# Enclosed three-level food delivery robot

## Who needs it
Restaurants short of waiting staff. Staff load dishes at the kitchen and choose a table; the robot drives there, and guests or staff take the food out. Guests should take it for a waiter, not a cabinet.

## What it carries
- Three levels, 15 kg on each
- Plates of 280 mm and dishes up to 170 mm high
- Food covered on the way but visible, and reached from the left or the right
- Spills stay on their level and wipe off

## Where it drives
- Dry indoor floors, at 1.2 m/s
- Turns round on the spot in a 700 mm aisle
- Ramps of 3 degrees, fully loaded
- Door thresholds up to 25 mm high
- 8 hours on a charge

## Size and mass
- At most 1,400 mm high, so that staff see over it; its screen is read standing
- At most 70 kg empty, for two people to load into a van over a ramp

## Safety
- Sees people, furniture and stairs ahead, and stops in time
- Stops if its front touches somebody
- An emergency stop within reach of a standing person
- Does not drive while its food space is open

## What it must fit
- Our existing charging dock: two sprung contacts on its centre line, 100 and 130 mm above the floor, 29.4 V and 10 A. The robot drives on to it by itself.

## Service
- One person changes the battery on site within 10 minutes

## Business
- 2,000 a year for at least three years
- Factory cost at most 2,800 euros, with tooling spread over three years
- Processes and suppliers are open

# The design

### A round base with a tail

I size for the brief's limits: 70 kg of robot and 45 kg of food, 1,128 N on the floor. The aisle decides the plan. Over its bumper the base is 510 mm wide. A square base of that width has a diagonal of 721 mm and jams in a 700 mm aisle, so the base is round, with a drive wheel on each side of its centre.

The levels need a support that leaves both sides open. A column through the middle of a tray of 424 x 442 mm leaves about 200 mm in front and behind, too little for a 280 mm plate. Four corner posts crowd the side openings and still need a mast for the screen. I put one column in front. It carries the screen, cameras and leads, and with a head and a bow tie it gives the robot its character. The trays stand behind it and, with their covers and clips, reach 309 mm behind the axle, so the robot turns within 618 mm.

Inside the column, two steel tubes, 25 mm square with 2 mm walls, are welded to an 8 mm foot. If they held the trays alone, 147 N in the middle of a tray would pull on a lever of 229 mm. A slim aluminium upright at the rear turns each cantilever into a beam, and takes about 80 N of that load. It stands beyond the deck's edge, on a 10 mm steel outrigger. With some 250 N on it, 69 mm past the last screw, the outrigger sees 250 x 69 / 741 = 23 MPa.

Each level lies on a 1.5 mm sheet of S355. Bare, with 15 kg in its middle, it would sag by at least 9 mm, even if its full width of 417 mm worked over the 418 mm span. A plain 4 mm plate is stiff enough but weighs about 2 kg a level more than such a sheet with a folded pan, which eats all the margin under 70 kg. I weld a folded 1 mm pan under each of the upper three sheets instead, which makes a closed box 11.5 mm deep. The bottom sheet rests on the deck and the outrigger and needs none.

### Wheels that keep their grip

On a 3 degree ramp, slope and rolling resistance (taken as 0.02) ask for 59 + 23 = 82 N. On tyres of 139 mm that is 2.8 N m a wheel. A bought 24 V hub motor gives 3 N m continuously and 9 at its peak. It needs no gearbox or belt, which serves the cost aim, and 165 rpm gives 1.2 m/s.

Without brakes, the robot would creep down slopes over about 1 degree whenever its power is off. Each motor therefore has a spring-applied brake of 2.5 N m, where the 3 degree ramp asks for 59 x 0.0695 / 2 = 2.1 N m. It adds about 300 g and some cost. It is built into the hub, as only 9 mm are free between tyre and carrier; the first motors must show that it fits there. To push the robot, staff switch it on, restart the drive on the screen and press the release button; if the pack is empty, a charged one goes in first.

Four castors carry the corners. With the front pair on a 25 mm threshold, the body rises at the axle by 25 x 202 / 332 = 15 mm, and rigidly mounted drive wheels would hang in the air. So each motor sits in a milled carrier that slides on two 12 mm rods, 20 mm down and 25 mm up. Two soft springs press it down with 2 x 1.61 x 47 = 151 N. With about 34 N of its own weight, each tyre bears 185 N. At a friction of 0.5 both together grip with 185 N, and braking by 1.3 m/s2 needs 115 x 1.3 = 150 N. Much stiffer preload would lift the empty robot off its castors.

The trays' weight lies behind the axle, so the rear castors stand 180 mm back, in two low swellings of the rear cover.

### Reaching the food

Sliding covers need tracks that collect crumbs. I give each level a fixed rear pane and two hinged doors of clear acrylic, closed by magnets. A door opens by 100 degrees and leaves about 330 mm clear. A reed contact at each door stops the wheels while one is open. The trays have a 10 mm deep basin, with a collar round the upright, so that spills stay on their level.

### What it sees and how it stops

A lidar looks out of a recess in the base about 200 mm above the floor, with walls swept back to give it more than 220 degrees. Table edges pass over that plane, so a depth camera under the chest looks down ahead. A distance sensor tilted by 20 degrees sees the floor about 0.67 m ahead; stopping from full speed takes 1.2^2 / (2 x 1.3) = 0.55 m. That leaves 0.12 / 1.2 = 0.1 s to react, which has to be measured; if it is too short, top speed must fall. With that sensor alone the robot could back down a stair, so a second looks out of the ring's rear and sees the floor as far behind; reversing at 0.25 m/s, it stops within 0.25^2 / (2 x 0.3) = 0.10 m even on a ramp. A rubber bumper with a switch strip covers the front half.

The stop button is on the back of the head, 1,224 mm up. One contact asks the servo drive for a quick stop. The other drops the drive relay 1 s later, so that the brakes grip, while the computer stays on.

### Pieces for 2,000 a year

Shells, trays and most of the trim are injection moulded in ABS. Vacuum-formed shells have cheaper tools, but need trimming and glued-on bosses, and the column's front alone has eight bosses for its shell screws. Three years' output spreads the moulds over 6,000 robots. The cost aim also makes me repeat pieces: one tray mould serves three levels, and one support serves all four. Chassis plates and brackets are laser-cut steel, bent where needed, which saves press dies. Acrylic covers are cut flat and draped hot over forms. Motors, castors, ball bushes, dampers, sensors, computer and battery are bought.

The dock's 29.4 V suits a 24 V lithium pack. I take 30 Ah, 720 Wh, which allows 90 W over 8 hours. Electronics take about 30 W and the open brakes 20 W; rolling fully loaded takes about 27 W at the tyres. That leaves 90 - 77 = 13 W for the losses of motors and drive, so the brakes close whenever the robot stands.

### From the floor up, and open at the back

Castors, drives and battery tray go on the floor plate first; then lidar, deck, front skirt and ring; then the column frame. The electronics shelf slides in from the rear. Trays follow from the bottom up, then the column's front and the face, and last doors, panes, battery and rear cover. Motor leads hang in slack loops beside the sprung carriers. One trunk of leads passes a 32 mm hole in the deck and climbs between the tubes.

For service, two screws free the rear cover and two thumb screws the battery's keeper. The pack lies on 40 mm spacers, so that it slides out 2 mm above the rear castors' stems.

### Against the brief

- **Payload:** to be tested. I estimate 75 MPa at the root of a support's rear tab with 15 kg, and twice that on a bump of 2 g. Fatigue of the weld along that root has to be worked out.
- **Dishes:** met. The top level, the lowest, leaves 190 mm between tray edge and pan. Plates of 280 mm pass the 330 mm opening and fit the floor, 402 x 375 mm in front of the upright. The door catch hangs lower in the front corner, so tall dishes go in behind it.
- **Covered, visible, open from both sides:** met, by clear panes and a door on each side of every level.
- **Spills:** held while it stands, and the floor, without screws or seams, wipes off. Missed for large spills under braking: a 1.3 m/s2 stop slopes liquid by 420 x 1.3 / 9.81 = 56 mm over the floor's full length, so they run over. The edge must rise or loaded braking soften; how much then stays is to be tested.
- **Aisle:** met, 618 mm of 700.
- **Height and mass:** height met, about 1,271 mm of 1,400; mass 64.1 kg of 70 as calculated, to be confirmed on the scales.
- **Screen read standing:** met, it leans back by 45 degrees, about 1,190 mm up.
- **Speed and ramp:** 1.2 m/s is met. The ramp takes 2.8 N m of 3 at the limit mass, but on an assumed rolling resistance, which has to be measured; the peak of 9 covers short ramps. A full 1.3 m/s2 stop down the ramp would skid (150 + 59 - 23 = 186 N on 185 N of grip); the gentler one below asks for 92 + 59 - 23 = 128 N and is to be tested.
- **Thresholds:** missed for square edges. The small, unsprung castors climb about 7 mm; 25 mm needs a ramped strip. Will the buyer lay strips of 3 degrees or less? Until then its map bars such doors.
- **8 hours:** to be tested, with the brakes held open. If losses exceed the 13 W, it needs a larger pack.
- **Dock:** the charging bars' heights are met. They lie nearly 70 mm in from the robot's rearmost point, so whether the dock reaches them is to be tested, as is driving on to it. If it falls short, the bars must stand further out.
- **Seeing people and stairs:** to be tested. One floor sensor looks ahead and one behind.
- **Stop on touch:** missed above the bumper. The front is covered at ankle height only, its force to be tested; the rear has only a sonar. Column, head and the doors' front curves need switch strips too. How these follow the column's double curves, and how their leads cross the doors' hinges, has to be worked out. A stop takes 0.55 m, so near people it must slow to a speed the force test sets.
- **Stop button and door interlock:** the button is met, 1,224 mm up. The interlock is wired, but its reeds stand on steel catches, across the magnets' axes; whether they switch there is to be tested, and if not, they must be turned or moved. Once the stop button has cut the power on a ramp, the brakes have 2.5 N m for the 2.1 needed; that they hold is to be tested.
- **Battery change and guests' impression:** to be tested.
- **Cost:** not costed; pieces, moulds and assembly must be, against the 2,800 euros, before release. Direct drive, repeated pieces and laser-cut steel serve it.

One danger remains. A tall robot on a narrow base lifts its castors early: I limit braking in reverse and sideways acceleration to 0.8 m/s2, less any slope's pull. A full 1.3 m/s2 stop in reverse or down a ramp may still lift a pair, so the quick stop, whose rate the motion board sets by slope and direction, obeys these limits and 1.3 - 0.5 = 0.8 m/s2 downhill; with speed capped at 0.7 m/s there and 0.25 m/s in reverse, it takes 0.7 / 0.8 = 0.88 s and at most 0.25 / (0.8 - 0.5) = 0.83 s, and ends before the relay drops. Whether the castors then stay down must be tested, as must a power cut at speed, when the brakes grip at once.

Not yet in the model that follows:

- **Holds up release:** touch strips, speed near people, a higher tray edge or softer loaded braking, and ramped strips, on which the buyer has yet to answer.

design.py (build123d, millimetres) builds the pieces and their assembly, and ends with product, the parts list, where each made piece names the folder of its shop programs. Part 1 of 4:

FILE: design.py
"""Enclosed three-level food delivery robot. The front is -y; the origin is on the floor between the drive wheels."""
import math
from bisect import bisect
from functools import cache
from itertools import accumulate

from build123d import *


SIDES = (1, -1)  # the robot's left, then its right
WALL, THIN = 3, 2.5  # large shells; trays and liner
DRAFT = math.tan(math.radians(0.6))
TAPE = 0.1  # bond line under trim
BOSS_D, PILOT_D, PASS_D = 7.5, 2.8, 4  # for thread-forming screws of 3.5
CLEAR = {3: 3.4, 4: 4.5, 5: 5.5, 6: 6.6, 10: 10.5}  # ISO 273 clearance holes

# Base shells
BASE_R, GROUND_CLEARANCE, FACET = 240, 34, 2.7
SKIRT_TOP, RING_Z, RING_TOP, RING_EDGE, FOOT_Z = 168, 233, 284, 11, 265
NOTCH_Z, NOTCH_X, NOTCH_TOP_X = 156, 36, 68
RECESS_END_Y, RECESS_APEX_X, RECESS_APEX_Y, RECESS_SWEEP = -26, 30, -122, 24.5
RECESS_FLOOR, RECESS_CEILING = 180, 230
NOTCH_SLOPE = 50
NOTCH_WINDOW, PORT_WINDOW, RING_WINDOW = (56, 16), (23, 14), (39, 13)
PORTS = ((-1, 42, 202), (1, 76, 202))  # side, distance along the recess wall, height
RELEASE_PORT = (1, 170, 204)
SENSOR_Z, SENSOR_ANGLES = 246, (0, 60, -60, 180)  # floor sensors look ahead and behind, sonars to the sides
DROP_TILT = 20
COVER_R, COVER_Z = 224, 281  # the black deck cover
INSERT_W, INSERT_Z = 28, (67, 251)
BUMPER_R, BUMPER_Z, BUMPER_D, BUMPER_ANGLE = 246, 42, 18, 84
RAIL_STEM, RAIL_FLANGE, RAIL_SCREW_ANGLES, RIBBON_T = (3, 7), (2.5, 12), (-78, -46, -14, 14, 46, 78), 4  # the bumper's T rail, deep and high, and its switch
LUG_R, LUG_ANGLES = 220, (-60, 0, 60)
GATE_ANGLES, GATE_HOLE = (9, 190), 6  # where the sprues of skirt and rear cover are drilled out
COVER_SCREW, COVER_BOLT = (18, 68), (16, 212)  # the rear cover's bracket: x and z in the cover, x and y in the floor plate
POD_TOP, POD_EDGE, POD_BLEND, POD_FLARE, POD_DRAFT = 80, 35, 4, 10, 3  # the rear cover swells over each rear castor
REAR_DOCK, REAR_SONAR_Z, SONAR_D = (20, 158), 212, 16  # on the rear flat
RING_SCREW_R, RING_SCREW_ANGLES = 205, (70, 150, 210, 290)
RING_RIB_ANGLES = (105, 125, 148, 212, 235, 255)  # they back the rear cover's top edge, and the shelf slides out between them
BAR_SIZE, BAR_PITCH, BAR_Z, POWER_Z = (64, 14, 5), 44, (100, 130), 185  # charging bars and power button
TERMINAL_SLEEVE = (8, 4.3, 4)  # it carries the current and the screw's force through the cover

# Column and head. A row: height and y of the widest line, tilt, half width, depth to the front, edge radius, depth to the back, flat of the back, its fullness
COLUMN_BACK_Y, BOWL_Z = -148, 1026  # the flat of the back and its seam to the head
COLUMN_ROWS = (
    (FOOT_Z, -156, 0, 179, 83, 8, 8, 169, 2),
    (274, -156, 0, 177, 82, 8, 8, 166, 2),
    (284, -158, 0, 170, 79, 10, 10, 152, 2),
    (292, -163, 0, 159, 74, 13, 15, 130, 2),
    (302, -170, 0, 147, 66, 16, 22, 108, 2),
    (317, -177, 0, 135, 59, 19, 29, 88, 2),
    (350, -183, 0, 126, 53, 20, 35, 76, 2),
    (400, -179, 0, 131, 57, 20, 31, 85, 2),
    (475, -171, 0, 142, 65, 20, 23, 108, 2),
    (590, -166, 0, 150, 70, 20, 18, 125, 2),
    (700, -166, 0, 151, 68, 20, 18, 126, 2),
    (790, -166, 0, 145, 64, 20, 18, 120, 2),
    (875, -167, 0, 133, 59, 21, 19, 108, 2),
    (930, -170, 0, 123, 57, 23, 22, 97, 2),
    (965, -171, 0, 116, 57, 24, 23, 89, 2),
    (1000, -172, 0, 107, 48, 25, 24, 79, 2),
    (1030, -174, 1, 100, 41, 26, 26, 70, 2),
    (1050, -172, 9, 96, 43, 30, 23, 62, 2),
    (1072, -160, 17, 101, 61, 44, 33, 50, 2),
    (1096, -149, 24, 117, 80, 62, 64, 42, 2.1),
    (1123, -136, 30, 137, 104, 82, 122, 42, 2.25),
    (1148, -130, 35, 144, 124, 102, 152, 45, 2.4),
    (1170, -131, 40, 146, 137, 120, 143, 37, 2.4),
    (1188, -138, 45, 146, 143, 132, 115, 14, 2.15),
)
FACE = Plane((0, COLUMN_ROWS[-1][1], COLUMN_ROWS[-1][0]), x_dir=(1, 0, 0), z_dir=(0, -1, 1))
BEZEL_H, GLASS_T, GLASS_INSET = 5, 2, 5.5
SCREEN, SCREEN_BODY, SCREEN_V = (217, 136), (223, 142, 5), 3  # 10.1 inch, 16:10
FACE_SCREW_PITCH = (244, 60)  # under the glass
SMILE_R, SMILE_V, SMILE_W, SMILE_ANGLE = 122, -117, 9, 49
MIC_X, MIC_V = (-52, -18, 18, 52), 88
STOP_Z, STOP_Y = 1224, -20  # stop button on the back of the head
ARCH = ((49, 240, 0), (82, 530, 1000), (66, 690, 180), (24, 752, 43))
ARCH_W, ARCH_DEPTH = 3, 1.2
SPRUE_AT, SPRUE_HOLE = (98, 720), 7  # under the left arm panel
TRIM_T, WINDOW_T = 2, 1.5
ARM = ((72, 697, 42), (128, 697, 30), (146, 705, 10), (175, 705, 1), (175, 954, 1), (107, 954, 14), (78, 805, 300))
ARM_PEGS, BOW_PEGS = ((92, 765), (108, 880)), ((-28, 1035), (28, 1035))
GRILLE_X, GRILLE_Z, GRILLE_SIZE, GRILLE_PITCH, GRILLE_D = 125, 738, (28, 58), (3.5, 4.4), 2  # holes large enough to mould
BOW_Z, BOW_W, BOW_H, BOW_WAIST = 1035, 84, 38, 5
BROW = Plane((0, -215, 951), x_dir=(1, 0, 0), z_dir=(0, -math.sin(math.radians(33)), -math.cos(math.radians(33))))
SCOOP_R, SCOOP_Y, SCOOP_Z, SCOOP_TILT = 210, -202, 943, 15
CHEST_POD, CHEST_WINDOW = ((0, -26.5, 190), (67, -2.6, 0.8), (0, 30.5, 138)), (54, 14)
LENS_D, LENS_PITCH, WIDE_LENS_D = 7, 20, 10
SHELL_SCREWS = ((92, 385), (112, 620), (98, 850), (78, 992))  # x and z, on each side
BACK_SCREW_Z, BOWL_SCREW_Z, WELL_D = (430, 680, 890), (1068, 1120), (13, 8.5)

# Trays and covers
TRAY_Z, TRAY_PITCH, LID_Z = 297, 245, 1014
TRAY_LEVELS = tuple(TRAY_Z + k * TRAY_PITCH for k in range(3))
LEVELS = (*TRAY_LEVELS, LID_Z)
TRAY_X, TRAY_FRONT, TRAY_NOSE, TRAY_REAR, TRAY_FRONT_R, TRAY_REAR_R = 212, -145, -185, 297, 135, 200
TRAY_PLAN = ((TRAY_X, TRAY_NOSE, TRAY_FRONT_R), (TRAY_X, TRAY_REAR, TRAY_REAR_R), (-TRAY_X, TRAY_REAR, TRAY_REAR_R), (-TRAY_X, TRAY_NOSE, TRAY_FRONT_R))
TRAY_NOTCH = ((300, -300, 1), (300, TRAY_FRONT, 1), (-300, TRAY_FRONT, 1), (-300, -300, 1))
NECK_NOTCH = ((106, -300, 1), (106, TRAY_FRONT, 26), (-106, TRAY_FRONT, 26), (-106, -300, 1))
FRONT_CENTRE, REAR_CENTRE = (TRAY_X - TRAY_FRONT_R, TRAY_NOSE + TRAY_FRONT_R), (TRAY_X - TRAY_REAR_R, TRAY_REAR - TRAY_REAR_R)
SUPPORT_T, RIM_H, RIM_FLANGE, TRAY_FLOOR, TRAY_H = 1.5, 12, 26, 17, 27
PAN_T, PAN_H, PAN_PLAN = 1, 10, ((100, -138, 0), (185, -53, 0), (185, 65, 0), (95, 271, 0))  # welded under a support, it makes a closed box of it
PAN_RIB = 6  # its rear edge passes behind the upright, over the tab's screw, and is welded along the root of the support's rear tab
TRAY_RESTS = ((170, -40), (135, 135))  # the bottom support lies on these and on the outrigger
TRAY_RISE, LID_RISE = (-112, -140, 8), (-146, -182, 15)  # the edge rises from one y to the other by so much
TONGUE_W, TAB_H, TAB_HOLE_Z = 124, 24, 15  # the front tab of a tray support
HOOK_W, HOOK_H, HOOK_HOLE_Z = 26, 20, 12  # its rear tab
UPRIGHT_W, UPRIGHT_D, UPRIGHT_Y, UPRIGHT_Z, UPRIGHT_PORT_X = 30, 20, 255, (TRAY_Z, LID_Z + SUPPORT_T), 9.5
UPRIGHT_THREAD, UPRIGHT_BACK = 16, 8
UPRIGHT_OPENING, UPRIGHT_OPENING_Y = (UPRIGHT_W + 4, UPRIGHT_D + 10), UPRIGHT_Y + 1  # in supports and pans
COVER_GAP, COVER_T, COVER_H, COVER_DROP = 6, 3, 234, 5
DOOR_GAP, DOOR_T, DOOR_HEEL, DOOR_SWING, PANE_START = 5, 5, 4.5, 100, 7.5  # heel and pane are measured from the pivot
SHOE_ANGLE, SHOE_R = 16, TRAY_REAR_R + DOOR_GAP + DOOR_T / 2 - 0.4  # a shoe's screw on the rear arc: an open door leaves about 330 clear
SHOE_L, SHOE_W, SHOE_H, SHOE_T, SHOE_SCREW = 44, 12, 12, 4, (25, 7)  # the fittings at the doors' corners
TAIL_L, TAIL_W, TAIL_STOP = 22, 10, 17  # a shoe's tail swings under the tray against a pin
LEDGE_DROP, LEDGE_T, LEDGE_BOLTS = 8, 4, ((-44, -16), (-44, 16))  # the pivot bracket under each tray
PIN_D, PIN_PLAY, COLLAR_D, COLLAR_T, PIN_STUB, PIN_REACH = 5, 0.04, 10, 1, 7, 9  # a door stands on one pin's collar, and the next pin reaches into its upper shoe
DOOR_FLOAT, DOOR_PLAY = PIN_STUB + 0.5, 3  # room over each door to lift it on, and what the upper pin's shoulder then leaves of it
PIN_BODY_D, PIN_BODY_L = 7, LEDGE_T + DOOR_FLOAT - DOOR_PLAY
E_CLIP = (5, 11, 0.7)  # DIN 6799: groove, outside, thickness
SHOE_LIFT = COVER_DROP - LEDGE_DROP + COLLAR_T + SHOE_T  # from a cover's lower edge up to the lower shoe's floor
SHOE_DROP = LEDGE_DROP + LEDGE_T + DOOR_FLOAT + SHOE_T  # from a tray down to the upper shoe's floor
DOOR_EDGE = ((292, 48), (306, 55), (345, 59), (410, 58), (527, 53), (645, 52), (765, 54), (865, 58), (955, 62), (1017, 65))  # height, and how far the door wraps round
CATCH_ANGLE, CATCH_SCREW_R, CATCH_BOLT_R, CATCH_DROP, MAGNET, STRIKE = 45, 118, 90, 26, (8, 3), (12, 6)
CLIP_ANGLE, CLIP_W, CLIP_INSET, CLIP_LEG_T, PANE_HOLE_DROP = 40, 20, 17, 5, 11
CONTACT, CONTACT_DROP = (14, 6, 4), 10  # a reed contact stands upright on each catch and points at the door's magnet
CONTACT_WIRE_DROP, CONTACT_HOLE_X = 9, 22  # where its wires enter the column
CLIP_SET = 0.25  # the side clips are set in by the pane's curve

# Chassis
FLOOR_R, FLOOR_Z, PLATE_T = 231, 39, 6
FLOOR_TOP = FLOOR_Z + PLATE_T
DECK_R, DECK_Z = 216, 256
DECK_TOP = DECK_Z + PLATE_T
POST_D, POSTS = 20, ((30, -88), (152, 112))  # on each side; the rear pair stands on the castor bridge, and battery and shelf slide out between it
TIE_Z = (165, 210)  # the motor leads are tied to the rear posts
CASTOR_PAIRS, CASTOR_OPENING = ((86, -152), (100, 180)), 120  # all four stand as far out as they can swivel, the rear pair well back under the trays
BRIDGE_BOLTS = (((158, -12), (-158, -12), (0, -28), (0, 28)), ((170, -48), (-170, -48), (0, -30), (0, 12)))  # from the middle between two castors, y outward
BRIDGE_PLANS = (((0, -40, 60), (170, -24, 12), (170, 2, 12), (130, 24, 20), (0, 40, 60)), ((125, -74, 30), (162, -86, 12), (188, -48, 12), (110, 22, 20)))
HAND_HOLE, HAND_HOLE_AT, SENSOR_NOTCH_W, SENSOR_NOTCH_R = (96, 116), (80, 46), 40, (196, 165, 165)  # openings of the deck for plugs and fingers
SPACER_D = 14
OUTRIGGER_Z, OUTRIGGER_T, OUTRIGGER_BOLTS = 287, 10, [(-20, 100), (20, 100), (0, 186)]
TRUNK_HOLE = (0, -168, 32)
BATTERY, BATTERY_PLUG, BATTERY_DATA_X, BATTERY_LIFT = (200, 142, 82), (60, 62), 84, 40  # it lies high enough to slide out over the rear castors' stems
STRAP_W, STRAP_BOLT_X, STRAP_Y = 20, 114, 50
KEEPER, KEEPER_BOLT = (116, 52), (25, 122)
BRACKET_T, ANGLE_T, PAD_T, PAD_GAP = 2, 3, 4.5, 3  # foam pads are squeezed by a third
LIDAR_Y, LIDAR_Z, LIDAR_D, LIDAR_H, LIDAR_PITCH = -159, 160, 70, 65, 40
LIDAR_LEG_X, LIDAR_BOLT_X = 108, 124
BUTTON_D, STANDOFF_D, PAD = 12, 4.2, (110, 40, 4)
POWER_D, POWER_THREAD, POWER_DEPTH, POWER_TAB_PITCH = 19, 16, 37, 9.5  # the power button
COUNTERSINK = {3: 6.72, 5: 11.2, 6: 13.44}  # ISO 10642
BUMPER_LEAD_ANGLE, BUMPER_NOTCH_D = 67, 20

# Drive wheels and suspension
TRACK, TYRE_D, TYRE_W, SHAFT_D, SHAFT_FLATS = 390, 139, 42, 16, 14
AXLE_Z = TYRE_D / 2
ROD_X, ROD_Y, ROD_D, ROD_TOP = 150, 35, 12, 200
ROD_SEAT_D, ROD_LEAD_IN, SPIGOT_D, SPIGOT_L, ROD_THREAD = 10, 10.6, 9.98, PLATE_T - 0.5, 22  # each end stands in a reamed hole
BUSH_D, BUSH_L = 21, 57  # LM12LUU
BUSH_SEAT_D = BUSH_D + 0.04  # room for retaining compound
CARRIER, CARRIER_Z, CLAMP_BOLT_Y, CLAMP_T = (30, 100, 62), 63, 15, 8
CARRIER_BOSS, CARRIER_STEP = 44, CARRIER[2] - BUSH_L  # the middle, which holds the shaft, reaches below the bushes
CARRIER_TOP = CARRIER_Z + CARRIER[2]
DROOP, BUMP = 20, 25
SEAT_T, SPRING_D, SPRING_WIRE, SPRING_COILS, SPRING_FREE = 2, 25, 2.2, 12.5, 118  # long and soft: the tyres keep their grip as they drop, and the empty robot stays on its castors
SEAT_H, SEAT_LEAD_IN = SEAT_T + 4, 2  # a seat's chamfered bore finds the rod's end as the spring is pressed down
SPRING_Z = CARRIER_TOP + SEAT_T
SPRING_L = ROD_TOP - SEAT_T - SPRING_Z
DROOP_STOP_T, STOP_T = CARRIER_Z + CARRIER_STEP - DROOP - FLOOR_TOP, 12
DAMPER_D, DAMPER_L, DAMPER_Z, DAMPER_SPARE = 14, 88, CARRIER_TOP + STOP_T + BUMP, (3, 7)  # stroke in hand beyond the droop stop and the bump stop

# Electronics shelf
SHELF_T, SHELF_X, SHELF_FRONT, SHELF_REAR, SHELF_PLAY = 3, 126, -62, 175, 0.5
SHELF_TOP = ROD_TOP - SHELF_PLAY  # it slides in under the top plates, on two runners
SHELF_Z = SHELF_TOP - SHELF_T
RUNNER_X, RUNNER_T, RUNNER_L, RUNNER_Y = (112, 136), 4, 220, 65
RUNNER_BOLTS, SHELF_LOCK = ((131, -30), (131, 30)), (-118, 145)
LINER_SCREW, LINER_BOLT_Y = (105, -70, 222), -55
DRIVE, DRIVE_AT, DRIVE_PITCH = (150, 97, 31), (-32, -12), (140, 84)
COMPUTER, COMPUTER_AT, COMPUTER_PITCH = (104, 88, 30), (-54, 110), (95, 70)
COMPUTER_PORTS = {"lidar": (-32, 21), "wide camera": (-16, 21), "depth camera": (0, 21), "microphones": (16, 21), "video": (32, 21), "audio": (-24, 9), "serial": (8, 9), "supply": (24, 9)}  # x and z on its rear face
USB_PLUG_L, PUSH_ON_L = 32, 20  # the units are drawn with their plugs in
BOARD, BOARD_PITCH, BOARD_LIFT, BOARD_AT = (110, 62), (100, 52), 5, ((66, 75), (66, 141))
POWER_PLUGS = {
    **{name: (x, -25) for name, x in (("computer", -39), ("amplifier", -29), ("head", -19), ("stop", -6), ("relay", 11), ("supply", 38))},
    **{name: (x, 25) for name, x in (("motion", -26), ("right lamp", -2), ("left lamp", 10), ("button", 36))},
}
MOTION_PLUGS = {
    **{name: (x, -26) for name, x in (("supply", -35), ("bumper", -21), ("release", -13), ("doors", -5), ("computer", 7), ("drive", 22), ("battery", 37))},
    **{name: (x, 26) for name, x in (("drop", -37), ("right sonar", -24), ("left sonar", -14), ("rear sonar", -4), ("right dock", 8), ("left dock", 18), ("rear right dock", 28), ("rear left dock", 38))},
    "rear drop": (-48, 0),
}
RELAY_AT, FUSE_AT, BOND_AT = (79, 8), (60, 141), (4, 110)  # fuse block and bond hang under the shelf's rear end

# Column frame
TUBE, TUBE_WALL, TUBE_X, FRAME_BACK_Y, FRAME_TOP = 25, 2, 48, -153, 1130
TUBE_Y, FRAME_FRONT_Y = FRAME_BACK_Y - TUBE / 2, FRAME_BACK_Y - TUBE
FRAME_FOOT, FRAME_FOOT_Y, FRAME_FOOT_T = (190, 84), -156, 8
TUBE_Z = DECK_TOP + FRAME_FOOT_T
FRAME_BOLTS = ((80, -184), (80, -128))
SPEAKER_X, SPEAKER_PITCH, SPEAKER_CUT = 121, 63, (17, 51)
CAMERA_BOLT_Z, HEAD_BOLT_Z, SADDLE_Z = 924, (1050, 1095), (380, 600, 860)
DEPTH_CAMERA, CAMERA_GAP, CAMERA_PITCH = (60, 17, 12), 4, 45


# Castors and rivet nuts, from their data sheets
TWIN_WHEEL_CASTOR_D = 60  # wheel diameter
TWIN_WHEEL_CASTOR_W = 54  # width over both wheels
TWIN_WHEEL_CASTOR_WW = 18.5  # width of one wheel
TWIN_WHEEL_CASTOR_H = 70  # height from the floor to the face that seats on the product
TWIN_WHEEL_CASTOR_OFF = 22  # axle's distance from the swivel axis
TWIN_WHEEL_CASTOR_SEAT = 3  # thickness of the plate or collar
TWIN_WHEEL_CASTOR_RACE = 0  # height of the ball race under the plate, 0 for a stem
TWIN_WHEEL_CASTOR_STEM = 10  # stem diameter, 0 for a plate
TWIN_WHEEL_CASTOR_STEML = 15  # stem length above the collar, 0 for a plate
TWIN_WHEEL_CASTOR_PITCH = 1.5  # thread pitch, 0 for a plain stem or a plate
TWIN_WHEEL_CASTOR_PLATE = 0  # side of the square plate, 0 for a stem
TWIN_WHEEL_CASTOR_HX = 0  # spacing of the plate's holes, both ways
TWIN_WHEEL_CASTOR_HOLE = 0  # screw holes in the plate
TWIN_WHEEL_CASTOR_PIN = 8  # diameter of the swivel pin
TWIN_WHEEL_CASTOR_BRAKE = 0  # 1 with a lever that locks the wheels, 0 without
RIVET_NUT_D = 4  # thread
RIVET_NUT_BODY = 5.9  # body diameter
RIVET_NUT_HEAD = 9  # head diameter
RIVET_NUT_HT = 1  # head thickness
RIVET_NUT_L = 11  # whole length before setting
RIVET_NUT_TL = 4.5  # threaded length, at the far end
RIVET_NUT_NECK = 4.7  # bore of the thin-walled neck
CASTOR_H = TWIN_WHEEL_CASTOR_H  # unsprung: they climb a square edge of about 7 mm, and 25 mm only over a ramped threshold
PANEL_Y, BRACKET_Y = FRAME_BACK_Y + RIVET_NUT_HT, FRAME_FRONT_Y - RIVET_NUT_HT  # shells and brackets lie on the rivet nuts' heads

# Shapes that many pieces share

LOW, HIGH = (Align.CENTER, Align.CENTER, Align.MIN), (Align.CENTER, Align.CENTER, Align.MAX)


def sin(degrees):
    return math.sin(math.radians(degrees))


def cos(degrees):
    return math.cos(math.radians(degrees))


def around(radius, angle):
    """A point in plan, at an angle from straight ahead toward the robot's left."""
    return radius * sin(angle), -radius * cos(angle)


def both(points):
    """Points on the left, and their twins on the right."""
    return [(side * p[0], *p[1:]) for side in SIDES for p in points]


def grid(at, pitch):
    return [(at[0] + u * pitch[0] / 2, at[1] + v * pitch[1] / 2) for u in SIDES for v in SIDES]


def closed(half):
    """The corners of a symmetric outline, from those of its +x half."""
    return [*half, *((-x, y, r) for x, y, r in reversed(half) if x)]


def oblong(length, width, radius=None, x=0, y=0):
    """The corners of a rounded rectangle; with no radius, of an oval."""
    radius = min(length, width) / 2 if radius is None else radius
    return [(x + u * length / 2, y + v * width / 2, radius) for u, v in ((1, -1), (1, 1), (-1, 1), (-1, -1))]


def outline(corners, inset=0, z=0):
    """Lines and tangent arcs round corners (x, y, radius) that run anticlockwise, moved in by inset."""
    turns, edges = [], []
    for k, (x, y, radius) in enumerate(corners):
        here = Vector(x, y, z)
        come = (here - Vector(*corners[k - 1][:2], z)).normalized()
        go = (Vector(*corners[(k + 1) % len(corners)][:2], z) - here).normalized()
        turn = math.atan2(come.cross(go).Z, come.dot(go))
        here += Vector(-come.Y - go.Y, come.X + go.X) * (inset / (1 + come.dot(go)))
        radius = radius and max(radius - inset * math.copysign(1, turn), 0.3)
        reach = radius * math.tan(abs(turn) / 2)
        turns.append((here - come * reach, here + (go - come).normalized() * radius * (1 / math.cos(turn / 2) - 1), here + go * reach))
    for (start, middle, end), (onward, _, _) in zip(turns, turns[1:] + turns[:1]):
        if (end - start).length > 1e-6:
            edges.append(Edge.make_three_point_arc(start, middle, end))
        if (onward - end).length > 1e-6:
            edges.append(Edge.make_line(end, onward))
    return Wire(edges)


def tiers(corners, *levels, at=Plane.XY):
    """A drafted body: the outline at each level (height, inset), joined by straight faces."""
    return at * Solid.make_loft([outline(corners, inset, z) for z, inset in levels], ruled=True)


def prism(corners, start, end, at=Plane.XY):
    return at * Solid.extrude(Face(outline(corners, 0, start)), (0, 0, end - start))


def turned(corners, start=0, arc=360):
    """A section (radius, height, corner radius) revolved about z, from an angle as in around()."""
    return Solid.revolve(Plane.XZ * Face(outline(corners)), arc, Axis.Z).rotate(Axis.Z, start - 90)


def peg(at, way, diameter, length, draft=DRAFT):
    """A boss, pin or hole that widens from at along way; with no draft, a cylinder."""
    plane = Plane(at, z_dir=way)
    return Solid.make_cone(diameter / 2, diameter / 2 + length * draft, length, plane) if draft else Solid.make_cylinder(diameter / 2, length, plane)


def beyond(plane, size=1400):
    """All that lies on the side to which a plane looks."""
    return plane * Solid.make_box(size, size, size, Plane((-size / 2, -size / 2, 0)))


def bent(path, thickness, start, end, at):
    """A strip of sheet along its middle line, with an inside radius of one thickness at each corner."""
    points, right, left = [Vector(*p) for p in path], [], []
    ways = [(b - a).normalized() for a, b in zip(points, points[1:])]
    for here, come, go in zip(points, ways[:1] + ways, ways + ways[-1:]):
        aside, turn = Vector(-come.Y - go.Y, come.X + go.X) * (thickness / 2 / (1 + come.dot(go))), come.cross(go).Z
        for edge, way in ((right, -1), (left, 1)):
            edge.append((here.X + way * aside.X, here.Y + way * aside.Y, 0 if abs(turn) < 1e-6 else thickness * (1 if turn * way > 0 else 2)))
    return prism(right + left[::-1], start, end, at)


@cache
def fair_slopes(knots, values):
    rates = [(b - a) / (v - u) for a, b, u, v in zip(values, values[1:], knots, knots[1:])]
    return [rates[0], *(2 * p * q / (p + q) if p * q > 0 else 0 for p, q in zip(rates, rates[1:])), rates[-1]]


def eased(knots, values, at):
    """The value at a place on a smooth curve through the given ones that never overshoots them."""
    slopes = fair_slopes(tuple(knots), tuple(values))
    k = min(max(bisect(knots, at) - 1, 0), len(knots) - 2)
    step = knots[k + 1] - knots[k]
    t = (at - knots[k]) / step
    return (1 - t) ** 2 * ((1 + 2 * t) * values[k] + t * step * slopes[k]) + t * t * ((3 - 2 * t) * values[k + 1] + (t - 1) * step * slopes[k + 1])


# The skin of column, neck and head: one surface, parted where it is widest as seen from the front

FRONT, BACK = -1, 1
COLUMN_RUN = [0, *accumulate(math.dist(a[:2] + a[3:4], b[:2] + b[3:4]) for a, b in zip(COLUMN_ROWS, COLUMN_ROWS[1:]))]


@cache
def column_row(run):
    """The sizes at a distance along the edge, faired over a short length so that no row shows as a crease."""
    def along(values, at):
        end = min(max(at, 0), COLUMN_RUN[-1])
        return 2 * eased(COLUMN_RUN, values, end) - eased(COLUMN_RUN, values, 2 * end - at)

    return [sum(math.comb(6, k) * along(values, run + (k - 3) * (4 + run / 140)) for k in range(7)) / 64 for values in zip(*COLUMN_ROWS)]


def skin_point(run, turn):
    """A point of the left half; turn goes from -1 at the middle of the front, by 0 at the edge, to 1 at the middle of the back."""
    z, y, tilt, half, front, edge, back, flat, full = column_row(run)
    if turn <= 0:
        crown = ((half - edge) ** 2 + front ** 2 - edge ** 2) / (2 * (front - edge))
        meet = math.atan2(half - edge, crown - front)
        if turn < -0.5:
            angle = meet * 2 * (1 + turn)
            x, depth = crown * math.sin(angle), crown * (1 - math.cos(angle)) - front
        else:
            angle = math.pi / 2 + (math.pi - 2 * meet) * turn
            x, depth = half - edge + edge * math.sin(angle), -edge * math.cos(angle)
    else:
        flat, angle = max(flat, 1), min(turn, 0.8) / 0.8 * math.pi / 2
        reach = (abs(math.cos(angle)) ** full + math.sin(angle) ** full) ** (-1 / full)
        x, depth = flat * min(1, (1 - turn) / 0.2) + (half - flat) * reach * math.cos(angle), back * reach * math.sin(angle)
    return x, y + depth * cos(tilt), z + depth * sin(tilt)


def skin_normal(run, turn):
    along = Vector(skin_point(run + 2, turn)) - Vector(skin_point(run - 2, turn))
    return (Vector(skin_point(run, turn + 1e-3)) - Vector(skin_point(run, turn - 1e-3))).cross(along).normalized()


@cache
def skin_ribs(side):
    """Points and normals of the front or back half, from rim to rim, at stations from the foot to the face."""
    runs, ribs = [0], []
    while runs[-1] < COLUMN_RUN[-1]:
        runs.append(runs[-1] + eased((0, 60, 250, 600, 750, 1100), (10, 16, 50, 45, 20, 16), runs[-1]))
    for run in (r * COLUMN_RUN[-1] / runs[-1] for r in runs):
        ahead, behind = -0.6, 0.4
        for _ in range(16):
            parting = (ahead + behind) / 2
            ahead, behind = (parting, behind) if skin_normal(run, parting).Y < 0 else (ahead, parting)
        parting += side * (0.06 + run / 9000) / column_row(run)[5]  # a hairline seam
        turns = [side + (parting - side) * k / 120 for k in range(121)]
        points = [skin_point(run, turn) for turn in turns]
        lengths = [0, *accumulate(map(math.dist, points, points[1:]))]
        picked = [eased(lengths, turns, lengths[-1] * (0.15 * k / 12 + 0.85 * sin(90 * k / 12))) for k in range(13)]
        half = [(Vector(skin_point(run, turn)), skin_normal(run, turn)) for turn in picked]
        ribs.append([*((Vector(-p.X, p.Y, p.Z), Vector(-n.X, n.Y, n.Z)) for p, n in half[:0:-1]), *half])
    for k, square in ((0, Vector(0, 0, 1)), (-1, FACE.z_dir)):  # both ends are flat
        ribs[k] = [(p, (n - square * n.dot(square)).normalized()) for p, n in ribs[k]]
    return ribs


def skin_curve(rib, inset):
    return Edge.make_spline([p - n * inset for p, n in rib], parameters=list(range(len(rib))))


@cache
def skin(side, outer, inner):
    """The layer of one half between two depths under the surface."""
    wires = []
    for rib in skin_ribs(side):
        a, b = skin_curve(rib, outer), skin_curve(rib[::-1], inner)
        wires.append(Wire([a, Edge.make_line(a @ 1, b @ 0), b, Edge.make_line(b @ 1, a @ 0)]))
    return Solid.make_loft(wires)


@cache
def filled(side, inset):
    """One half as a solid body, from a depth under the surface."""
    curves = [skin_curve(rib, inset) for rib in skin_ribs(side)]
    return Solid.make_loft([Wire([c, Edge.make_line(c @ 1, c @ 0)]) for c in curves])


@cache
def show_face(side):
    return max(filled(side, 0).faces(), key=lambda face: face.area)


@cache
def spot(side, x, z):
    """The plane that touches the front or the back at x and z."""
    point, normal = show_face(side).find_intersection_points(Axis((x, 400 * side, z), (0, -side, 0)))[0]
    return Plane(point, z_dir=normal * math.copysign(1, normal.Y * side))


def wall_boss(side, x, y, z, diameter):
    """A boss that ends at y and grows out of the inside of the wall."""
    root = spot(side, x, z)
    return peg((x, y, z), (0, side, 0), diameter, abs(root.origin.Y - y) + 20).cut(beyond(root.offset(-WALL * 0.6), 200))


def shell_screw_y(x, z):
    return round(spot(FRONT, abs(x), z).origin.Y) + 18


def face_outline(inset, z=0):
    """The rim of the head in the plane of the face."""
    ribs = skin_ribs(FRONT)[-1], skin_ribs(BACK)[-1][::-1]
    points = [FACE.to_local_coords(rib[k][0] - rib[k][1] * inset) for rib in ribs for k in (0, 3, 5, 7, 8, 10, 12, 14, 16, 17, 19, 21)]
    return Wire([Edge.make_spline([Vector(p.X, p.Y, z) for p in points], periodic=True, parameters=[0, *accumulate(face_steps())])])


@cache
def face_steps():
    ribs = skin_ribs(FRONT)[-1], skin_ribs(BACK)[-1][::-1]
    points = [rib[k][0] for rib in ribs for k in (0, 3, 5, 7, 8, 10, 12, 14, 16, 17, 19, 21)]
    return [(b - a).length for a, b in zip(points, points[1:] + points[:1])]


# Column and head

def scoop(grown):
    """The hollow under the brow through which the depth camera sees the floor."""
    axis = Plane((0, SCOOP_Y - SCOOP_R * cos(SCOOP_TILT), SCOOP_Z + SCOOP_R * sin(SCOOP_TILT)), x_dir=(1, 0, 0), z_dir=(0, sin(SCOOP_TILT), cos(SCOOP_TILT)))
    return Solid.make_cylinder(SCOOP_R + grown, 220, axis.offset(-150)) & beyond(BROW.offset(-grown))


def arch_band():
    outer, inner = (Face(outline(closed(ARCH), side * ARCH_W / 2)) for side in (-1, 1))
    return Plane.XZ.offset(200) * Solid.extrude(outer.cut(inner).face(), (0, 0, 60))


def make_column_front(drilled=True):
    with BuildPart() as shell:
        add(skin(FRONT, 0, WALL))
        add(scoop(WALL) & filled(FRONT, WALL / 2))
        add(scoop(0), mode=Mode.SUBTRACT)
        add(Solid.extrude(Pos(0, -2, 0) * (BROW * Face(outline(oblong(*CHEST_WINDOW, y=1), -1))), (0, 10, 0)), mode=Mode.SUBTRACT)
        add(arch_band().cut(filled(FRONT, ARCH_DEPTH)), mode=Mode.SUBTRACT)
        add([wall_boss(FRONT, x, shell_screw_y(x, z), z, BOSS_D) for x, z in both(SHELL_SCREWS)])
        add([peg((x, shell_screw_y(x, z), z), (0, -1, 0), PILOT_D, 13.5, -DRAFT) for x, z in both(SHELL_SCREWS)], mode=Mode.SUBTRACT)
        sound_ports = [tiers(oblong(*GRILLE_SIZE, None, side * GRILLE_X, GRILLE_Z), (172, 0), (222, -1), at=Plane.XZ) for side in SIDES]
        peg_holes = [peg(spot(FRONT, x, z).origin + (0, 7, 0), (0, -1, 0), 3.2, 12) for x, z in (*both(ARM_PEGS), *BOW_PEGS)]
        add(sound_ports + peg_holes, mode=Mode.SUBTRACT)
        if drilled:
            add(peg(spot(FRONT, *SPRUE_AT).origin + (0, 8, 0), (0, -1, 0), SPRUE_HOLE, 14, 0), mode=Mode.SUBTRACT)
    return shell.part


def tongue_window(level):
    """Where a tray support reaches through the back to the frame"""
    return tiers(oblong(TONGUE_W + 3, TAB_H + 3, 1.5, 0, level + TAB_H / 2), (140, -0.2), (160, 0.2), at=Plane.XZ)


BACK_HOLES = both([(TUBE_X, z) for z in BACK_SCREW_Z]) + [(CONTACT_HOLE_X, z - CONTACT_WIRE_DROP) for z in LEVELS[1:]]


def make_column_back(drilled=True):
    wells = [(x, shell_screw_y(x, z), z) for x, z in both(SHELL_SCREWS)]
    panel = oblong(TONGUE_W + 14, 900, 0, 0, FOOT_Z + 400)  # it lies on the frame
    over_foot = tiers(oblong(FRAME_FOOT[0] + 4, 120, 2, 0, TUBE_Z - 55), (140, -0.2), (160, 0.2), at=Plane.XZ)
    with BuildPart() as shell:
        add(skin(BACK, 0, WALL).split(Plane.XY.offset(BOWL_Z + 5), Keep.BOTTOM))
        add(tiers(panel, (140, 1), (160, 2), at=Plane.XZ), mode=Mode.SUBTRACT)
        add(tiers(panel, (-PANEL_Y - WALL, 0), (-PANEL_Y, 0.1), at=Plane.XZ))
        split(bisect_by=Plane.XY.offset(BOWL_Z - 0.2), keep=Keep.BOTTOM)
        add([wall_boss(BACK, *at, WELL_D[0]).cut(peg(at, (0, 1, 0), PASS_D, 5)) for at in wells])
        add([*(peg((x, y + WALL, z), (0, 1, 0), WELL_D[1], 60) for x, y, z in wells), *(tongue_window(level) for level in LEVELS), over_foot], mode=Mode.SUBTRACT)
        if drilled:
            add([peg((x, PANEL_Y, z), (0, 1, 0), CLEAR[4], 5, 0) for x, z in BACK_HOLES], mode=Mode.SUBTRACT)
    return shell.part


def stop_well(grown):
    """The flat seat of the stop button"""
    return peg((0, STOP_Y - grown, STOP_Z), (0, 1, 0), 30 + grown, 30, 0.5)


BOWL_WELLS = both([(TUBE_X, PANEL_Y, z) for z in BOWL_SCREW_Z])


def make_head_bowl():
    with BuildPart() as bowl:
        add(skin(BACK, 0, WALL))
        split(bisect_by=Plane.XY.offset(BOWL_Z), keep=Keep.TOP)
        add(stop_well(WALL) & filled(BACK, WALL / 2))
        add([wall_boss(BACK, *at, WELL_D[0]).cut(peg(at, (0, 1, 0), CLEAR[4], 5)) for at in BOWL_WELLS])
        add([stop_well(0), tongue_window(LID_Z)], mode=Mode.SUBTRACT)
        add(peg((0, STOP_Y - WALL, STOP_Z), (0, 1, 0), 16.2, 5), mode=Mode.SUBTRACT)  # IEC 60947-5-1, 16 mm mounting hole
        add([peg((x, y + WALL, z), (0, 1, 0), WELL_D[1], 90) for x, y, z in BOWL_WELLS], mode=Mode.SUBTRACT)
    return bowl.part


def trim(corners, pegs):
    """A panel that lies on the column's front, with its locating pegs."""
    with BuildPart() as panel:
        add(skin(FRONT, -TAPE - TRIM_T, -TAPE))
        add(tiers(corners, (140, -0.7), (260, 0.7), at=Plane.XZ), mode=Mode.INTERSECT)
        roots = [spot(FRONT, x, z) for x, z in pegs]
        add([peg(root.origin + (0, 5, 0), (0, -1, 0), 2.9, 12).cut(beyond(root.offset(TRIM_T / 2), 100)) for root in roots])
    return panel.part


@cache
def make_left_arm_panel():
    (wide, high), (step_x, step_z) = GRILLE_SIZE, GRILLE_PITCH
    holes = [(i * step_x, (j + i % 2 / 2) * step_z) for i in range(-3, 4) for j in range(-6, 7)]
    with BuildPart() as panel:
        add(trim(ARM, ARM_PEGS))
        add([peg(spot(FRONT, GRILLE_X + x, GRILLE_Z).origin + (0, 3, z), (0, -1, 0), GRILLE_D, 10) for x, z in holes if math.hypot(x / wide, z / high) < 0.47], mode=Mode.SUBTRACT)
    return panel.part


def make_right_arm_panel():
    with BuildPart() as panel:
        add(make_left_arm_panel())
        mirror(about=Plane.YZ, mode=Mode.REPLACE)
    return panel.part


def make_bow_tie():
    return trim(closed([(0, BOW_Z - BOW_WAIST / 2, 5), (BOW_W / 2, BOW_Z - BOW_H / 2, 7), (BOW_W / 2, BOW_Z + BOW_H / 2, 7), (0, BOW_Z + BOW_WAIST / 2, 5)]), BOW_PEGS)


def make_chest_pod():
    """The grey plate under the brow, in the brow's plane."""
    with BuildPart() as pod:
        with BuildSketch():
            add(Face(outline(closed(CHEST_POD))))
            SlotOverall(CHEST_WINDOW[0] + 0.2, CHEST_WINDOW[1] + 0.2, mode=Mode.SUBTRACT)
        extrude(amount=WINDOW_T)
    return pod.part


def window(size, lens=0, lenses=()):
    """A dark pane; each camera lens looks through a hole of its own."""
    with BuildPart() as pane:
        with BuildSketch():
            SlotOverall(*size)
            for x in lenses:
                with Locations((x, 0)):
                    Circle(lens / 2 + 0.2, mode=Mode.SUBTRACT)
        extrude(amount=WINDOW_T)
    return pane.part


def make_chest_window():
    return window(CHEST_WINDOW, LENS_D, (-LENS_PITCH, 0, LENS_PITCH))


def make_notch_window():
    return window(NOTCH_WINDOW, WIDE_LENS_D, (0,))


def make_port_window():
    return window(PORT_WINDOW)


def smile(width):
    with BuildSketch() as arc:
        with BuildLine(mode=Mode.PRIVATE):
            line = CenterArc((0, SMILE_V + SMILE_R), SMILE_R, -90 - SMILE_ANGLE, 2 * SMILE_ANGLE)
        SlotArc(line.edge(), width)
    return arc.sketch


def face_openings():
    with BuildSketch() as openings:
        with Locations((0, SCREEN_V)):
            RectangleRounded(SCREEN[0] + 0.6, SCREEN[1] + 0.6, 1)
        add(smile(SMILE_W + 0.4))
        with Locations([(x, MIC_V) for x in MIC_X]):
            Circle(1)
        with Locations((0, MIC_V)):  # greeting camera
            Circle(3)
    return openings.sketch


FACE_SCREWS, FACE_STAND, FACE_SCREW_SUNK = grid((0, 0), FACE_SCREW_PITCH), SCREEN_BODY[2] + PAD_GAP, 0.2


def make_face_bezel():
    with BuildPart() as bezel:
        add(Solid.make_loft([face_outline(0.8), face_outline(0.85, BEZEL_H - 2), face_outline(1.7, BEZEL_H - 0.6), face_outline(3, BEZEL_H)], ruled=True))
        add(Solid.make_loft([face_outline(GLASS_INSET - 0.3, BEZEL_H - GLASS_T), face_outline(GLASS_INSET - 0.4, BEZEL_H + 1)], ruled=True), mode=Mode.SUBTRACT)
        add(Solid.make_loft([face_outline(WALL + 1.4, -3), face_outline(WALL + 0.5)], ruled=True))  # the spigot that gathers both shells
        add(Solid.make_loft([face_outline(WALL + 2.6, -3), face_outline(WALL + 2.7)], ruled=True), mode=Mode.SUBTRACT)
        extrude(face_openings(), amount=BEZEL_H, dir=(0, 0, 1), mode=Mode.SUBTRACT)
        add([peg((x, y, -FACE_STAND), (0, 0, 1), BOSS_D, FACE_STAND) for x, y in FACE_SCREWS])
        with Locations([(x, y, BEZEL_H - GLASS_T) for x, y in FACE_SCREWS]):
            CounterSinkHole(CLEAR[3] / 2, COUNTERSINK[3] / 2 + FACE_SCREW_SUNK, counter_sink_angle=90)
    return bezel.part


def make_face_glass():
    with BuildPart() as glass:
        extrude(Face(face_outline(GLASS_INSET)), amount=GLASS_T, dir=(0, 0, 1))
        extrude(face_openings(), amount=GLASS_T, dir=(0, 0, 1), mode=Mode.SUBTRACT)
    return glass.part


def make_smile_guide():
    with BuildPart() as guide:
        extrude(smile(SMILE_W + 5), amount=2, dir=(0, 0, -1))  # flange behind the bezel
        add(Solid.make_loft([smile(SMILE_W).wire(), Pos(0, 0, BEZEL_H) * smile(SMILE_W - 0.2).wire()], ruled=True))
        add(Solid.make_loft([Pos(0, 0, -2) * smile(SMILE_W - 4).wire(), Pos(0, 0, BEZEL_H - 2) * smile(SMILE_W - 4.2).wire()], ruled=True), mode=Mode.SUBTRACT)
    return guide.part


# Base shells

SEAM = Plane((0, 0, sum(INSERT_Z) / 2), x_dir=(1, 0, 0), z_dir=(0, 1, DRAFT))  # looks at the rear cover


def base_r(z):
    return BASE_R - (RING_Z - z) * DRAFT  # the drum leans by its draft


def base_body(inset, low, high):
    """The drum of the base, with a narrow flat at the front and at the rear."""
    with BuildPart() as drum:
        add(turned([(0, low, 0), (base_r(low) - inset, low, 0), (base_r(high) - inset, high, 0), (0, high, 0)]))
        add([beyond(Plane((0, side * (BASE_R - FACET - inset), RING_Z), z_dir=(0, side, -DRAFT))) for side in SIDES], mode=Mode.SUBTRACT)
    return drum.part


def rear_flat(z, x=0):
    return Plane((x, base_r(z) - FACET, z), x_dir=(1, 0, 0), z_dir=(0, 1, -DRAFT))


@cache
def base_wall():
    """Skirt and rear cover as one drum, with the ledge, the screw lugs and the sprues' pads that lie on the floor plate."""
    bore = 2 * (base_r(FLOOR_TOP) - WALL)
    with BuildPart() as drum:
        add(base_body(0, GROUND_CLEARANCE, RING_Z - 0.3))
        add(base_body(WALL, FLOOR_TOP + WALL, RING_Z), mode=Mode.SUBTRACT)
        add(peg((0, 0, FLOOR_TOP), (0, 0, -1), bore, 2 * PLATE_T) & tiers(oblong(2 * bore, bore - 2 * FACET, 0), (0, -0.5), (FLOOR_TOP, 0)), mode=Mode.SUBTRACT)
        with BuildSketch(Plane.XY.offset(FLOOR_TOP)):
            Circle(FLOOR_R - 5)
            Rectangle(2 * FLOOR_R - 14, 150)
            with Locations([Location(around(LUG_R + 10, angle), angle) for angle in LUG_ANGLES + GATE_ANGLES]):
                RectangleRounded(22, 38, 8, mode=Mode.SUBTRACT)
            with Locations(both(CASTOR_PAIRS[:1])):
                Circle(CASTOR_OPENING / 2)
            Rectangle(2 * COVER_SCREW[0] + 24, bore / 2 - FACET - 0.4, align=(Align.CENTER, Align.MIN))
            with Locations(around(FLOOR_R, BUMPER_LEAD_ANGLE)):
                Circle(BUMPER_NOTCH_D / 2)
            Circle(FLOOR_R + 3, mode=Mode.INTERSECT)
        extrude(amount=WALL, mode=Mode.SUBTRACT)
        add([peg((*around(LUG_R, angle), FLOOR_TOP + 12), (0, 0, -1), BOSS_D, 11) for angle in LUG_ANGLES])
        add([peg((*around(LUG_R, angle), FLOOR_TOP), (0, 0, 1), PILOT_D - 0.2, 13) for angle in LUG_ANGLES], mode=Mode.SUBTRACT)
    return drum.part


def on_bumper(angle):
    return Plane((*around(base_r(BUMPER_Z), angle), BUMPER_Z), z_dir=(*around(1, angle), 0))


BUMPER_LEAD = on_bumper(BUMPER_LEAD_ANGLE)  # the hole for the switch's lead
SKIRT_GATE, COVER_GATE = (Plane((*around(LUG_R, angle), FLOOR_TOP), z_dir=(0, 0, -1)) for angle in GATE_ANGLES)


def front_skirt_holes():
    """Plane and diameter of each hole for the bumper's rail and lead, and of the sprue's"""
    return [*((on_bumper(angle), CLEAR[3]) for angle in RAIL_SCREW_ANGLES), (BUMPER_LEAD, PASS_D), (SKIRT_GATE, GATE_HOLE)]


def make_front_skirt(drilled=True):
    with BuildPart() as skirt:
        add(base_wall())
        split(bisect_by=SEAM.offset(-0.15), keep=Keep.BOTTOM)
        add(prism([(-300, SKIRT_TOP, 0), (RECESS_END_Y - 2, SKIRT_TOP, 12), (RECESS_END_Y - 1, 250, 0), (-300, 250, 0)], -300, 300, Plane.YZ), mode=Mode.SUBTRACT)
        add(prism(closed([(NOTCH_X, NOTCH_Z, 15), (2 * NOTCH_TOP_X - NOTCH_X, 2 * SKIRT_TOP - NOTCH_Z, 0)]), 200, 260, Plane.XZ), mode=Mode.SUBTRACT)
        if drilled:
            add([peg(at.offset(1).origin, -at.z_dir, d, WALL + 2, 0) for at, d in front_skirt_holes()], mode=Mode.SUBTRACT)
    return skirt.part


BAR_SCREWS = [rear_flat(z, side * BAR_PITCH / 2) for z in BAR_Z for side in SIDES]
COVER_SCREWS, REAR_DOCKS = ([rear_flat(z, x) for x, z in both([at])] for at in (COVER_SCREW, REAR_DOCK))


def rear_cover_holes():
    """Plane and diameter of each hole for screws, terminals, docking sensors, power button and sonar, and of the sprue's"""
    return [*((at, CLEAR[4]) for at in BAR_SCREWS + COVER_SCREWS), *((rear_flat(z), TERMINAL_SLEEVE[0] + 0.5) for z in BAR_Z), *((at, 9) for at in REAR_DOCKS),
            (rear_flat(POWER_Z), POWER_D + 0.2), (rear_flat(REAR_SONAR_Z), SONAR_D + 0.5), (COVER_GATE, GATE_HOLE)]


def castor_pods(inset):
    """The two swellings in which the rear castors swivel"""
    radius = CASTOR_OPENING / 2 + WALL - inset
    root = radius * (1 + sin(POD_FLARE)) / cos(POD_FLARE)
    with BuildPart() as pod:
        with BuildSketch(Plane.XY.offset(GROUND_CLEARANCE)):
            add(Face(outline(closed([(root, -radius, 0), (0, radius / sin(POD_FLARE), radius)]))))
        extrude(amount=POD_TOP - inset - GROUND_CLEARANCE, taper=POD_DRAFT)
        fillet(pod.edges().group_by(Axis.Z)[-1].sort_by(Axis.Y)[1:], POD_EDGE - inset)
    return [Pos(*at) * pod.part for at in both(CASTOR_PAIRS[1:])]

def make_rear_cover(drilled=True):
    with BuildPart() as cover:
        add(castor_pods(0))
        add(base_body(WALL / 2, 0, RING_Z), mode=Mode.SUBTRACT)
        add(base_wall())
        fillet(cover.edges(Select.NEW), POD_BLEND)
        add(castor_pods(WALL), mode=Mode.SUBTRACT)
        split(bisect_by=SEAM.offset(0.15), keep=Keep.TOP)
        add([beyond(Plane((side * (BASE_R - 0.45), 0, RING_Z), z_dir=(side, 0, -DRAFT))) for side in SIDES], mode=Mode.SUBTRACT)  # these flats slide in under the side inserts
        if drilled:
            add([peg(at.offset(1).origin, -at.z_dir, d, WALL + 2, 0) for at, d in rear_cover_holes()], mode=Mode.SUBTRACT)
    return cover.part


def on_drum(inner, outer):
    """A layer over the front of the drum, measured from the bond line."""
    return turned([(base_r(z) + TAPE + out, z, 0) for z, out in ((0, inner), (0, outer), (RING_TOP, outer), (RING_TOP, inner))], -20, 40)


def make_side_insert():
    """Drawn at the front of the base, and turned to each side."""
    low, high = INSERT_Z
    with BuildPart() as insert:
        add(on_drum(0, 1.5))
        add(tiers(oblong(INSERT_W, high - low, None, 0, (low + high) / 2), (230, -0.3), (250, 0.3), at=Plane.XZ), mode=Mode.INTERSECT)
    return insert.part


NOTCH = Plane((0, FACET + WALL - base_r(NOTCH_Z), NOTCH_Z), x_dir=(1, 0, 0), z_dir=(0, -sin(NOTCH_SLOPE), cos(NOTCH_SLOPE)))
NOTCH_SEAT = NOTCH.shift_origin(NOTCH.origin + NOTCH.y_dir * 15)


def recess(grown):
    """The air in which the lidar sweeps: ahead of a V-shaped wall, over a chamfered floor."""
    wall = closed([(400, -400, 0), (400, RECESS_APEX_Y + (400 - RECESS_APEX_X) * sin(RECESS_SWEEP) / cos(RECESS_SWEEP), 0), (RECESS_APEX_X, RECESS_APEX_Y, 20)])
    edge = base_r(SKIRT_TOP) - WALL - grown * math.sqrt(2)
    with BuildPart() as mound:
        add(turned([(0, SKIRT_TOP - 40, 0), (edge + 40, SKIRT_TOP - 40, 0), (edge - 30, SKIRT_TOP + 30, 0), (0, SKIRT_TOP + 30, 0)], 180))
        split(bisect_by=Plane((0, -BASE_R, RECESS_FLOOR - grown), z_dir=(0, -DRAFT, 1)), keep=Keep.BOTTOM)
        split(bisect_by=NOTCH.offset(-grown), keep=Keep.BOTTOM)
    with BuildPart() as air:
        extrude(Face(outline(wall, -grown, SKIRT_TOP - 30)), amount=120, dir=(0, 0, 1))
        split(bisect_by=Plane((0, -BASE_R, RECESS_CEILING + grown), z_dir=(0, DRAFT, 1)), keep=Keep.BOTTOM)
        add(mound.part, mode=Mode.SUBTRACT)
    return air.part


def recess_wall(side, along, z):
    return Plane((side * (RECESS_APEX_X + along * cos(RECESS_SWEEP)), RECESS_APEX_Y + along * sin(RECESS_SWEEP), z),
                 x_dir=(cos(RECESS_SWEEP), side * sin(RECESS_SWEEP), 0), z_dir=(side * sin(RECESS_SWEEP), -cos(RECESS_SWEEP), 0))


def liner_holes():
    """Plane and diameter of the holes behind the windows, and for the release button"""
    return [*((recess_wall(*port), 9) for port in PORTS), (recess_wall(*RELEASE_PORT), BUTTON_D + 0.2), (NOTCH_SEAT, WIDE_LENS_D + 1)]


def lidar_opening():
    return peg((0, LIDAR_Y, RECESS_FLOOR + 3), (0, 0, -1), LIDAR_D + 2, 100)


def make_recess_liner(drilled=True):
    with BuildPart() as liner:
        add(recess(THIN))
        add([peg(at, (0, -1, 0), BOSS_D, 40) for at in both([LINER_SCREW])])
        add(recess(0), mode=Mode.SUBTRACT)
        add(base_body(WALL + 0.3, NOTCH_Z - 12, RING_Z + 5), mode=Mode.INTERSECT)
        add([peg(at, (0, -1, 0), PILOT_D, 14, -DRAFT) for at in both([LINER_SCREW])] + [lidar_opening()], mode=Mode.SUBTRACT)
        if drilled:
            add([peg(at.offset(1).origin, -at.z_dir, d, THIN + 2, 0) for at, d in liner_holes()], mode=Mode.SUBTRACT)
    return liner.part


def sensor_plane(angle):
    return Plane((*around(BASE_R, angle), SENSOR_Z), x_dir=(cos(angle), sin(angle), 0), z_dir=(*around(1, angle), 0))


def sensor_opening(angle):
    """The outer two run straight to the side, behind their bezels"""
    if not angle % 180:
        return tiers(oblong(*RING_WINDOW), (-5, -0.1), (120, -1.5), at=sensor_plane(angle))
    length = RING_WINDOW[0] * sin(abs(angle)) + WALL * cos(angle) + 0.3
    return tiers(oblong(length, RING_WINDOW[1], 5.5), (-14, 0), (120, -1.4), at=Plane(sensor_plane(angle).offset(-2.4).origin, x_dir=(0, 1, 0), z_dir=(angle, 0, 0)))


def foot_room(grown):
    """What the column's foot takes out of the ring."""
    half = COLUMN_ROWS[0][3] + 0.6
    return tiers(closed([(half, -300, 0), (half, COLUMN_BACK_Y + 0.5, 8)]), (FOOT_Z - 0.3 - grown, -grown), (RING_TOP + 5, -grown - 0.4))


def ring_ribs(length, *levels):
    return [tiers(oblong(1.6, length, 0, 0, -COVER_R - 4 - length / 2), *levels).rotate(Axis.Z, angle) for angle in RING_RIB_ANGLES]


def ring_hollow():
    with BuildPart() as hollow:
        add(turned([(BASE_R - WALL, RING_Z - 10, 0), (BASE_R - WALL - 0.7, RING_TOP - WALL, RING_EDGE - WALL), (COVER_R + WALL, RING_TOP - WALL, 0), (COVER_R + WALL - 0.2, COVER_Z - WALL, 0),
                    (COVER_R - 7, COVER_Z - WALL, 0), (COVER_R - 8, DECK_TOP, 0), (150, DECK_TOP, 0), (150, RING_Z - 10, 0)], 165))
        add(foot_room(FOOT_Z - 0.3 - DECK_TOP), mode=Mode.SUBTRACT)
    return hollow.part


def recess_corners():
    """Two webs under the ring, which round the upper corners of the lidar recess."""
    end, low = RECESS_END_Y - 1.7, RING_Z - 9
    wall = turned([(BASE_R - WALL + 0.2, low - 1, 0), (BASE_R - 0.25, low - 1, 0), (BASE_R - 0.1, RING_Z, 0), (BASE_R - WALL + 0.05, RING_Z, 0)], 180)
    return wall & prism([(end, low, 0), (end + 0.2, RING_Z + 1, 0), (end - 10.2, RING_Z + 1, 0), (end - 10, RING_Z - 0.5, 0), (end - 1.2, RING_Z - 0.5, 8), (end - 1, low, 0)], -300, 300, Plane.YZ)


def make_upper_ring():
    flange = DECK_TOP + WALL
    with BuildPart() as ring:
        add(turned([(BASE_R, RING_Z, 0), (BASE_R - 0.6, RING_TOP, RING_EDGE), (COVER_R + 0.5, RING_TOP, 0), (COVER_R + 0.4, COVER_Z, 0), (COVER_R - 10, COVER_Z, 1.5), (COVER_R - 11, flange, 1.5),
                    (RING_SCREW_R - 8, flange, 0), (RING_SCREW_R - 9, RING_Z, 0)], 165))  # it starts clear of all openings
        add(ring_hollow().cut(*ring_ribs(10, (RING_Z, 0), (RING_TOP, -0.5))), mode=Mode.SUBTRACT)
        add(ring_ribs(8.6, (RING_Z - 7, 0.15), (RING_Z, 0)))
        add(recess_corners())
        add(foot_room(0), mode=Mode.SUBTRACT)
        add(tiers(oblong(FRAME_FOOT[0] + 4, FRAME_FOOT[1] + 4, 12, 0, FRAME_FOOT_Y), (DECK_TOP - 1, 0), (FOOT_Z + 1, -0.1)), mode=Mode.SUBTRACT)
        add([sensor_opening(angle) for angle in SENSOR_ANGLES], mode=Mode.SUBTRACT)
        add([peg((*around(RING_SCREW_R, angle), DECK_TOP), (0, 0, 1), CLEAR[4], 5) for angle in RING_SCREW_ANGLES], mode=Mode.SUBTRACT)
    return ring.part


SONAR_SEAT, DROP_SEAT = Pos(0, 0, -5), Pos(0, 1.5, -7.5) * Rot(DROP_TILT, 0, 0)  # where a sensor lies on the inner end of its bezel


def bezel_to(seat):
    with BuildPart() as bezel:
        add(tiers(oblong(*RING_WINDOW), (-2, -2.7), (0.4, -2.6), (1, -2)))
        with Locations(Location((0, 0, -BASE_R), (90, 0, 0))):  # the flange lies on the ring
            Cylinder(BASE_R, 40, mode=Mode.SUBTRACT)
        add(tiers(oblong(*RING_WINDOW), (-12, 0.14), (0.2, 0)))
        add(tiers(oblong(*RING_WINDOW), (-12, 1.25), (1, 1.4)), mode=Mode.SUBTRACT)
        split(bisect_by=Plane(seat), keep=Keep.TOP)
    return bezel.part


def make_sensor_bezel():
    return bezel_to(SONAR_SEAT)


def make_drop_bezel():
    return bezel_to(DROP_SEAT)


def make_deck_cover():
    with BuildPart() as cover:
        with BuildSketch():
            Circle(COVER_R)
            with Locations((0, COLUMN_BACK_Y + 1)):
                Rectangle(500, 200, align=(Align.CENTER, Align.MAX), mode=Mode.SUBTRACT)
            with Locations(OUTRIGGER_BOLTS + both(TRAY_RESTS)):
                Circle(SPACER_D / 2 + 0.5, mode=Mode.SUBTRACT)
        extrude(amount=RING_TOP - COVER_Z)
    return cover.part


def bumper_body(inset, start, arc):
    """A D section that opens toward the skirt."""
    half, lean = BUMPER_D / 2 - inset, 0.8
    return turned([(225, BUMPER_Z - half - lean, 0), (BUMPER_R + half, BUMPER_Z - half + lean, half - lean - 0.2), (BUMPER_R + half, BUMPER_Z + half - lean, half - lean - 0.2), (225, BUMPER_Z + half + lean, 0)], start, arc)


RAIL_R, RAIL_T, RAIL_ANGLE = base_r(BUMPER_Z), RAIL_STEM[0] + RAIL_FLANGE[0], BUMPER_ANGLE - 1


def rail_section():
    """A T: outward from the skirt, and up from the bumper's middle."""
    half = [(0, -RAIL_STEM[1] / 2), (RAIL_STEM[0], -RAIL_STEM[1] / 2), (RAIL_STEM[0], -RAIL_FLANGE[1] / 2), (RAIL_T, -RAIL_FLANGE[1] / 2 + 1)]
    return half + [(out, -up) for out, up in half[::-1]]


def make_bumper_rail():
    with BuildPart() as rail:
        add(turned([(RAIL_R + out, BUMPER_Z + up, 0) for out, up in rail_section()], -RAIL_ANGLE, 2 * RAIL_ANGLE))
        add([peg(at.offset(-1).origin, at.z_dir, d, RAIL_T + 2, 0) for at, d in [(BUMPER_LEAD, PASS_D), *((on_bumper(angle), 3) for angle in RAIL_SCREW_ANGLES)]], mode=Mode.SUBTRACT)
    return rail.part


def bumper_hollow():
    """Both lips hook behind the rail's flange; a rib in the nose stands 1 off the switch"""
    with BuildPart() as hollow:
        add(bumper_body(THIN, -90, 180))
        Cylinder(RAIL_R + RAIL_STEM[0], 80, align=LOW, mode=Mode.SUBTRACT)
        add(turned(oblong(20, RAIL_STEM[1] + 0.4, 0, RAIL_R - 5, BUMPER_Z), -89, 178))
        add(turned(oblong(12, THIN, 1, RAIL_R + RAIL_T + RIBBON_T + 7, BUMPER_Z), -91, 182), mode=Mode.SUBTRACT)
    return hollow.part
